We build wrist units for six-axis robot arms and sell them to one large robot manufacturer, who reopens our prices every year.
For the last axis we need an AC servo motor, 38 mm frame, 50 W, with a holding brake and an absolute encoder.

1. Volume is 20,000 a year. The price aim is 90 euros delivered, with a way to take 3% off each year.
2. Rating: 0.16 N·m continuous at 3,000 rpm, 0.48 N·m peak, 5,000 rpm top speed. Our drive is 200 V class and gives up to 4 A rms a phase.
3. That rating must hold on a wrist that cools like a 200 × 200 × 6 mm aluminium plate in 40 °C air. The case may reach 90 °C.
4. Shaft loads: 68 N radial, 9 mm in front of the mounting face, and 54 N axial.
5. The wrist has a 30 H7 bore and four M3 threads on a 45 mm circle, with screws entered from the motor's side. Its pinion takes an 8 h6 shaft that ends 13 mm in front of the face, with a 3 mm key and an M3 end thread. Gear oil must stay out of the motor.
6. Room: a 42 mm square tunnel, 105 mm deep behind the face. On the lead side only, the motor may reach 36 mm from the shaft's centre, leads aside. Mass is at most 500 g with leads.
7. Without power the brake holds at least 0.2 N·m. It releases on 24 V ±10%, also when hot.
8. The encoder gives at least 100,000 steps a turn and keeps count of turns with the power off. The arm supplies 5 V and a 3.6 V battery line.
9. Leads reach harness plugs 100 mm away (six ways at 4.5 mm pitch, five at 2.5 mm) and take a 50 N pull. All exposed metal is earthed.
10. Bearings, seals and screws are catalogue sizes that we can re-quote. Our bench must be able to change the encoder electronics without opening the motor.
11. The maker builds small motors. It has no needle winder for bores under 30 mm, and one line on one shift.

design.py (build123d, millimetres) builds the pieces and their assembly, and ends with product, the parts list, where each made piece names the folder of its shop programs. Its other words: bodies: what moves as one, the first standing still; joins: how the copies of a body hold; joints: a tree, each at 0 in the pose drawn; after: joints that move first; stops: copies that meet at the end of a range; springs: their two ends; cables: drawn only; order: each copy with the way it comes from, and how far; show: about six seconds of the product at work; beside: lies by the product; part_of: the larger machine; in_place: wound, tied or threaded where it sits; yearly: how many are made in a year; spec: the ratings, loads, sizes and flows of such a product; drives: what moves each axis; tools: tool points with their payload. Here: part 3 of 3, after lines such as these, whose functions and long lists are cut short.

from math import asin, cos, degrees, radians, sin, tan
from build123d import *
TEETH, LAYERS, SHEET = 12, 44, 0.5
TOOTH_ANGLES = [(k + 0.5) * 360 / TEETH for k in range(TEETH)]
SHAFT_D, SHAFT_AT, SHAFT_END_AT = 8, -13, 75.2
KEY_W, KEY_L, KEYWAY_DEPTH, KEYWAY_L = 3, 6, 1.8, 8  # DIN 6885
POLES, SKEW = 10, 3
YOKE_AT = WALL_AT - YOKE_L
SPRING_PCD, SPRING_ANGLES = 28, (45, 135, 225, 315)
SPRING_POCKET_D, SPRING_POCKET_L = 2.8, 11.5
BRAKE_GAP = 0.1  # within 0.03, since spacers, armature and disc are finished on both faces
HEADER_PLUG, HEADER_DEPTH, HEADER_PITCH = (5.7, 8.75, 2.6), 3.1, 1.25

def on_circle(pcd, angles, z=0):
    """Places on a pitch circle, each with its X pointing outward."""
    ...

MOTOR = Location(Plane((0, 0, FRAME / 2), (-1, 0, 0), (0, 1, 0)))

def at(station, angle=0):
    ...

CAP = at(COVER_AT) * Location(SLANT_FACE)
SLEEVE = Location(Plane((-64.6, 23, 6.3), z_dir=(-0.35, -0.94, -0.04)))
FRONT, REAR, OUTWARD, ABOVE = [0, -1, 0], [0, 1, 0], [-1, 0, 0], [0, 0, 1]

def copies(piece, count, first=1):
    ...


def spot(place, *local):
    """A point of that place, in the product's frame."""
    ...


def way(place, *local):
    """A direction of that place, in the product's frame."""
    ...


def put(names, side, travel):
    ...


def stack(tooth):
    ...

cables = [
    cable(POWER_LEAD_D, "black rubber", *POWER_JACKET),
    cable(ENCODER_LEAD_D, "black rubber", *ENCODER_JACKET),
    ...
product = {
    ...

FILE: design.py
    "joins": [
        # the die presses each lamination's dimples into the next one
        *[[a, b, "press"] for tooth in range(TEETH) for a, b in zip(stack(tooth), stack(tooth)[1:])],
        [stack(0)[LAYERS // 3], "Stator frame-1", "press"],
        # the insulators sit on their pegs under the winding, and the potting bonds them
        *[[f"{piece}-{tooth + 1}", stack(tooth)[end], "glue"] for tooth in range(TEETH) for piece, end in (("Tooth insulator", 0), ("Terminal insulator", -1))],
        *[[f"Stator coil-{tooth + 1}", f"Terminal insulator-{tooth + 1}", "linked"] for tooth in range(TEETH)],
        *[[pin, other, how] for tooth in range(TEETH) for pin in copies("Terminal pin", 2, 2 * tooth + 1)
          for other, how in ((f"Terminal insulator-{tooth + 1}", "overmould"), (f"Stator coil-{tooth + 1}", "solder"), ("Connection board-1", "solder"))],
        *[[f"Spring pin-{k}", name, "press"] for k, names in enumerate((("Stator frame-1", "Front flange-1"), ("Stator frame-1", "Brake housing-1"), ("Brake yoke-1", "Brake housing-1")), 1) for name in names],
        *[[name, "Shaft-1", "press"] for name in ("Front inner ring-1", "Rear inner ring-1")],
        *[[name, "Shaft-1", "glue"] for name in (*copies("Rotor core", 2), "Brake hub-1")],
        *[[name, f"Rotor core-{k // POLES + 1}", "glue"] for k, name in enumerate(copies("Magnet", 2 * POLES))],
        *[["Rotor wrap-1", name, "glue"] for name in copies("Magnet", 2 * POLES)],
        *[["Stator potting-1", name, "glue"] for name in (*copies("Stator coil", TEETH), "Connection board-1", "Stator frame-1")],
        ["Shaft seal-1", "Front flange-1", "press"],
        ["Front circlip-1", "Front flange-1", "snap"],
        *[[name, "Brake yoke-1", "glue"] for name in ("Brake coil-1", "Brake socket-1")],
        ["Brake plug-1", "Brake socket-1", "press"],  # sprung contacts, which are pulled apart by hand
        ["Code disc-1", "Encoder hub-1", "glue"],
        ["Count magnet-1", "Encoder hub-1", "glue"],
        ["Optical sensor-1", "Encoder board-1", "solder"],
        ["Board socket-1", "Encoder board-1", "solder"],
        ["Board plug-1", "Board socket-1", "snap"],
        # the liquid gasket also lies as a film on the frame's shoulders, and is cut to open the motor
        *[[name, "Stator frame-1", "glue"] for name in copies("Joint sealant", 2)],
        # removable threadlocker, which also seals the outlet cover's through threads
        ["Hub screw-1", "Shaft-1", "glue"],
        *[[name, "Brake yoke-1", "glue"] for name in (*copies("Plate screw", 3), *copies("Small screw", 3))],
        *[[name, "Brake housing-1", "glue"] for name in (*copies("Tie screw", 4), *copies("Small screw", 3, 4), *copies("Board screw", 2), *copies("Cover screw", 2))],
        ["Wire grommet-1", "Brake housing-1", "press"],
        ["Rating label-1", "Encoder cover-1", "glue"],
        *[[name, "Encoder cap-1", "glue"] for name in copies("Head cap", 2)],
    ],
    "joints": [
        {"name": "shaft", "type": "hinge", "on": "housing", "moves": "rotor", "at": spot(MOTOR, 0, 0, 0), "axis": FRONT, "after": {"brake": BRAKE_GAP}},
        # the brake coil pulls the armature, and the springs return it; it is no axis, and so has no drive
        {"name": "brake", "type": "slide", "on": "housing", "moves": "armature", "at": spot(MOTOR, 0, 0, YOKE_AT), "axis": REAR, "range": [0, BRAKE_GAP]},
    ],
    "stops": [{"joint": "brake", "at": 0, "between": ["Armature-1", "Friction disc-1"]}, {"joint": "brake", "at": BRAKE_GAP, "between": ["Armature-1", "Brake yoke-1"]}],
    "springs": [{"copy": name, "from": ["housing", spot(MOTOR * place, 0, 0, SPRING_POCKET_L)], "to": ["armature", spot(MOTOR * place, 0, 0, -BRAKE_GAP)]}
                for name, place in zip(copies("Brake spring", 4), on_circle(SPRING_PCD, SPRING_ANGLES, YOKE_AT))],
    "drives": [
        {"joint": "shaft", "by": ["Stator coil-1", "Magnet-1"], "rated": 0.16, "peak": 0.48, "speed": 30000, "brake": True},
    ],
    "tools": [{"on": "Shaft-1", "at": spot(MOTOR, 0, 0, SHAFT_AT + KEYWAY_L / 2), "payload_kg": 6.9}],
    "cables": cables,
    # Each tooth leaves the die as one stack. The liners' flaps are folded shut after winding, and the winder wraps the wire's ends round the pins.
    # The brake is closed with its disc centred on a gauge, and turned by hand until the spline meets; a mandrel on the shaft's nose guides the stator over the magnets.
    # The leads are connected last, in the open. The plugs come with their contacts crimped in
    "order": [
        *[{"group": f"terminals {tooth + 1}", "steps": [{"put": [f"Terminal insulator-{tooth + 1}"]}, put(copies("Terminal pin", 2, 2 * tooth + 1), REAR, 8)]} for tooth in range(TEETH)],
        *[{"group": f"tooth {tooth + 1}", "steps": [
            {"put": stack(tooth)[:1]}, *[put(name, REAR, 5) for name in stack(tooth)[1:]],
            put(f"Tooth insulator-{tooth + 1}", FRONT, 12), put(f"@terminals {tooth + 1}", REAR, 12),
            *[put(f"Slot liner-{2 * tooth + 1 + k}", way(at(0, TOOTH_ANGLES[tooth]), 0, side, 0), 6) for k, side in enumerate((1, -1))],
            {"put": [f"Stator coil-{tooth + 1}"], "in_place": "wound"}]} for tooth in range(TEETH)],
        {"group": "stator ring", "steps": [{"put": ["@tooth 1"]}, *[put(f"@tooth {tooth + 1}", REAR, 36) for tooth in range(1, TEETH)]]},
        {"group": "stator", "steps": [{"put": ["Stator frame-1"]}, put("@stator ring", REAR, 30), put("Connection board-1", REAR, 10), {"put": ["Stator potting-1"], "in_place": "poured"},
                                     put("Spring pin-1", FRONT, 15), put("Spring pin-2", REAR, 25), {"put": copies("Joint sealant", 2), "in_place": "poured"}]},
        {"group": "brake", "steps": [
            {"put": ["Brake yoke-1"]}, put("Spring pin-3", REAR, 15), put("Brake coil-1", FRONT, 15), put("Brake socket-1", FRONT, 15), put(copies("Brake spring", 4), FRONT, 15),
            put("Armature-1", FRONT, 10), put(copies("Brake spacer", 3), FRONT, 10), put("Friction disc-1", FRONT, 10), put("Fixed plate-1", FRONT, 10), put(copies("Plate screw", 3), FRONT, 15)]},
        {"group": "rotor and brake", "steps": [
            {"put": ["Shaft-1"]}, put("Rotor core-1", REAR, 65), put(copies("Magnet", POLES), REAR, 65), put("Rotor core-2", REAR, 60), put(copies("Magnet", POLES, POLES + 1), REAR, 60),
            {"put": ["Rotor wrap-1"], "in_place": "wound"}, put("Brake hub-1", REAR, 40), put(["Front inner ring-1", "Front outer ring-1"], FRONT, 30),
            put("@brake", REAR, 35), put(["Rear inner ring-1", "Rear outer ring-1"], REAR, 15)]},
        {"group": "code wheel", "steps": [{"put": ["Encoder hub-1"]}, put("Code disc-1", REAR, 10), put("Count magnet-1", REAR, 10)]},
        {"group": "encoder board", "steps": [{"put": ["Encoder board-1"]}, put("Optical sensor-1", FRONT, 10), put("Board socket-1", REAR, 10)]},
        {"put": ["Brake housing-1"]}, put("Wire grommet-1", OUTWARD, 10), put("Rear shim-1", FRONT, 45), put("@rotor and brake", FRONT, 45), put(copies("Small screw", 3), REAR, 30),
        put("@stator", FRONT, 60),
        put("Front flange-1", FRONT, 35), put(copies("Tie screw", 4), FRONT, 55),
        put("Wave washer-1", FRONT, 25), put("Front shim-1", FRONT, 25), put("Front circlip-1", FRONT, 25), put("Shaft seal-1", FRONT, 20),
        put("@code wheel", REAR, 20), put("Hub screw-1", REAR, 20), put("@encoder board", REAR, 15), put(copies("Board screw", 2), REAR, 15),
        {"put": ["Board plug-1"], "path": [[HEADER_DEPTH + 0.4, 0, 0], [0, 10, 0]]}, put("Cover gasket-1", REAR, 25), put("Encoder cover-1", REAR, 30), put(copies("Cover screw", 2), REAR, 40),
        put("Encoder bush-1", way(CAP, 0, 0, 1), 15), put("Encoder crimp ring-1", way(CAP, 0, 0, 1), 15), put("Encoder cap-1", way(CAP, 0, 0, 1), 15), put(copies("Cap screw", 2), way(CAP, 0, 0, 1), 15),
        put(copies("Head cap", 2), way(CAP, 0, 0, 1), 15),
        put("Brake plug-1", OUTWARD, 15), put("Earth tag-1", OUTWARD, 15), put("Lock washer-1", OUTWARD, 15), put("Earth screw-1", OUTWARD, 15), put("Outlet gasket-1", OUTWARD, 15), put("Power bush-1", OUTWARD, 15),
        put("Power crimp ring-1", OUTWARD, 15), put("Outlet cover-1", OUTWARD, 20), put(copies("Small screw", 3, 4), OUTWARD, 20), put("Rating label-1", ABOVE, 15),
        put(["Power plug-1", *copies("Power contact", 6)], ABOVE, 20), put(["Signal plug-1", *copies("Signal contact", 5)], ABOVE, 20),
        put("Shrink sleeve-1", way(SLEEVE, 0, 0, 1), 30), put("Spark quencher-1", ABOVE, 20), {"put": ["Cable tie-1"], "in_place": "tied"},
        put("O-ring-1", ABOVE, 20), put("Key-1", ABOVE, 20),
    ],
    "show": [{"move": {"brake": BRAKE_GAP}, "seconds": 0.5}, {"move": {"shaft": 720}, "seconds": 2}, {"move": {"shaft": -180}, "seconds": 2}, {"move": {"shaft": 0}, "seconds": 1},
             {"move": {"brake": 0}, "seconds": 0.5}],
    "beside": ["O-ring-1", "Key-1"],
    "spec": {"grams": 440, "volts": 200, "watts": 50, "mates": [["Front flange-1", "PCD 45"], ["Shaft-1", "M3"]],
             "loads": [{"on": "Shaft-1", "newtons": 68, "way": [0, 0, -1], "at": spot(MOTOR, 0, 0, SHAFT_AT + KEYWAY_L / 2)},
                       {"on": "Shaft-1", "newtons": 54, "way": REAR, "at": spot(MOTOR, 0, 0, SHAFT_AT)}, {"joint": "shaft", "newton_metres": 0.48}]},
}
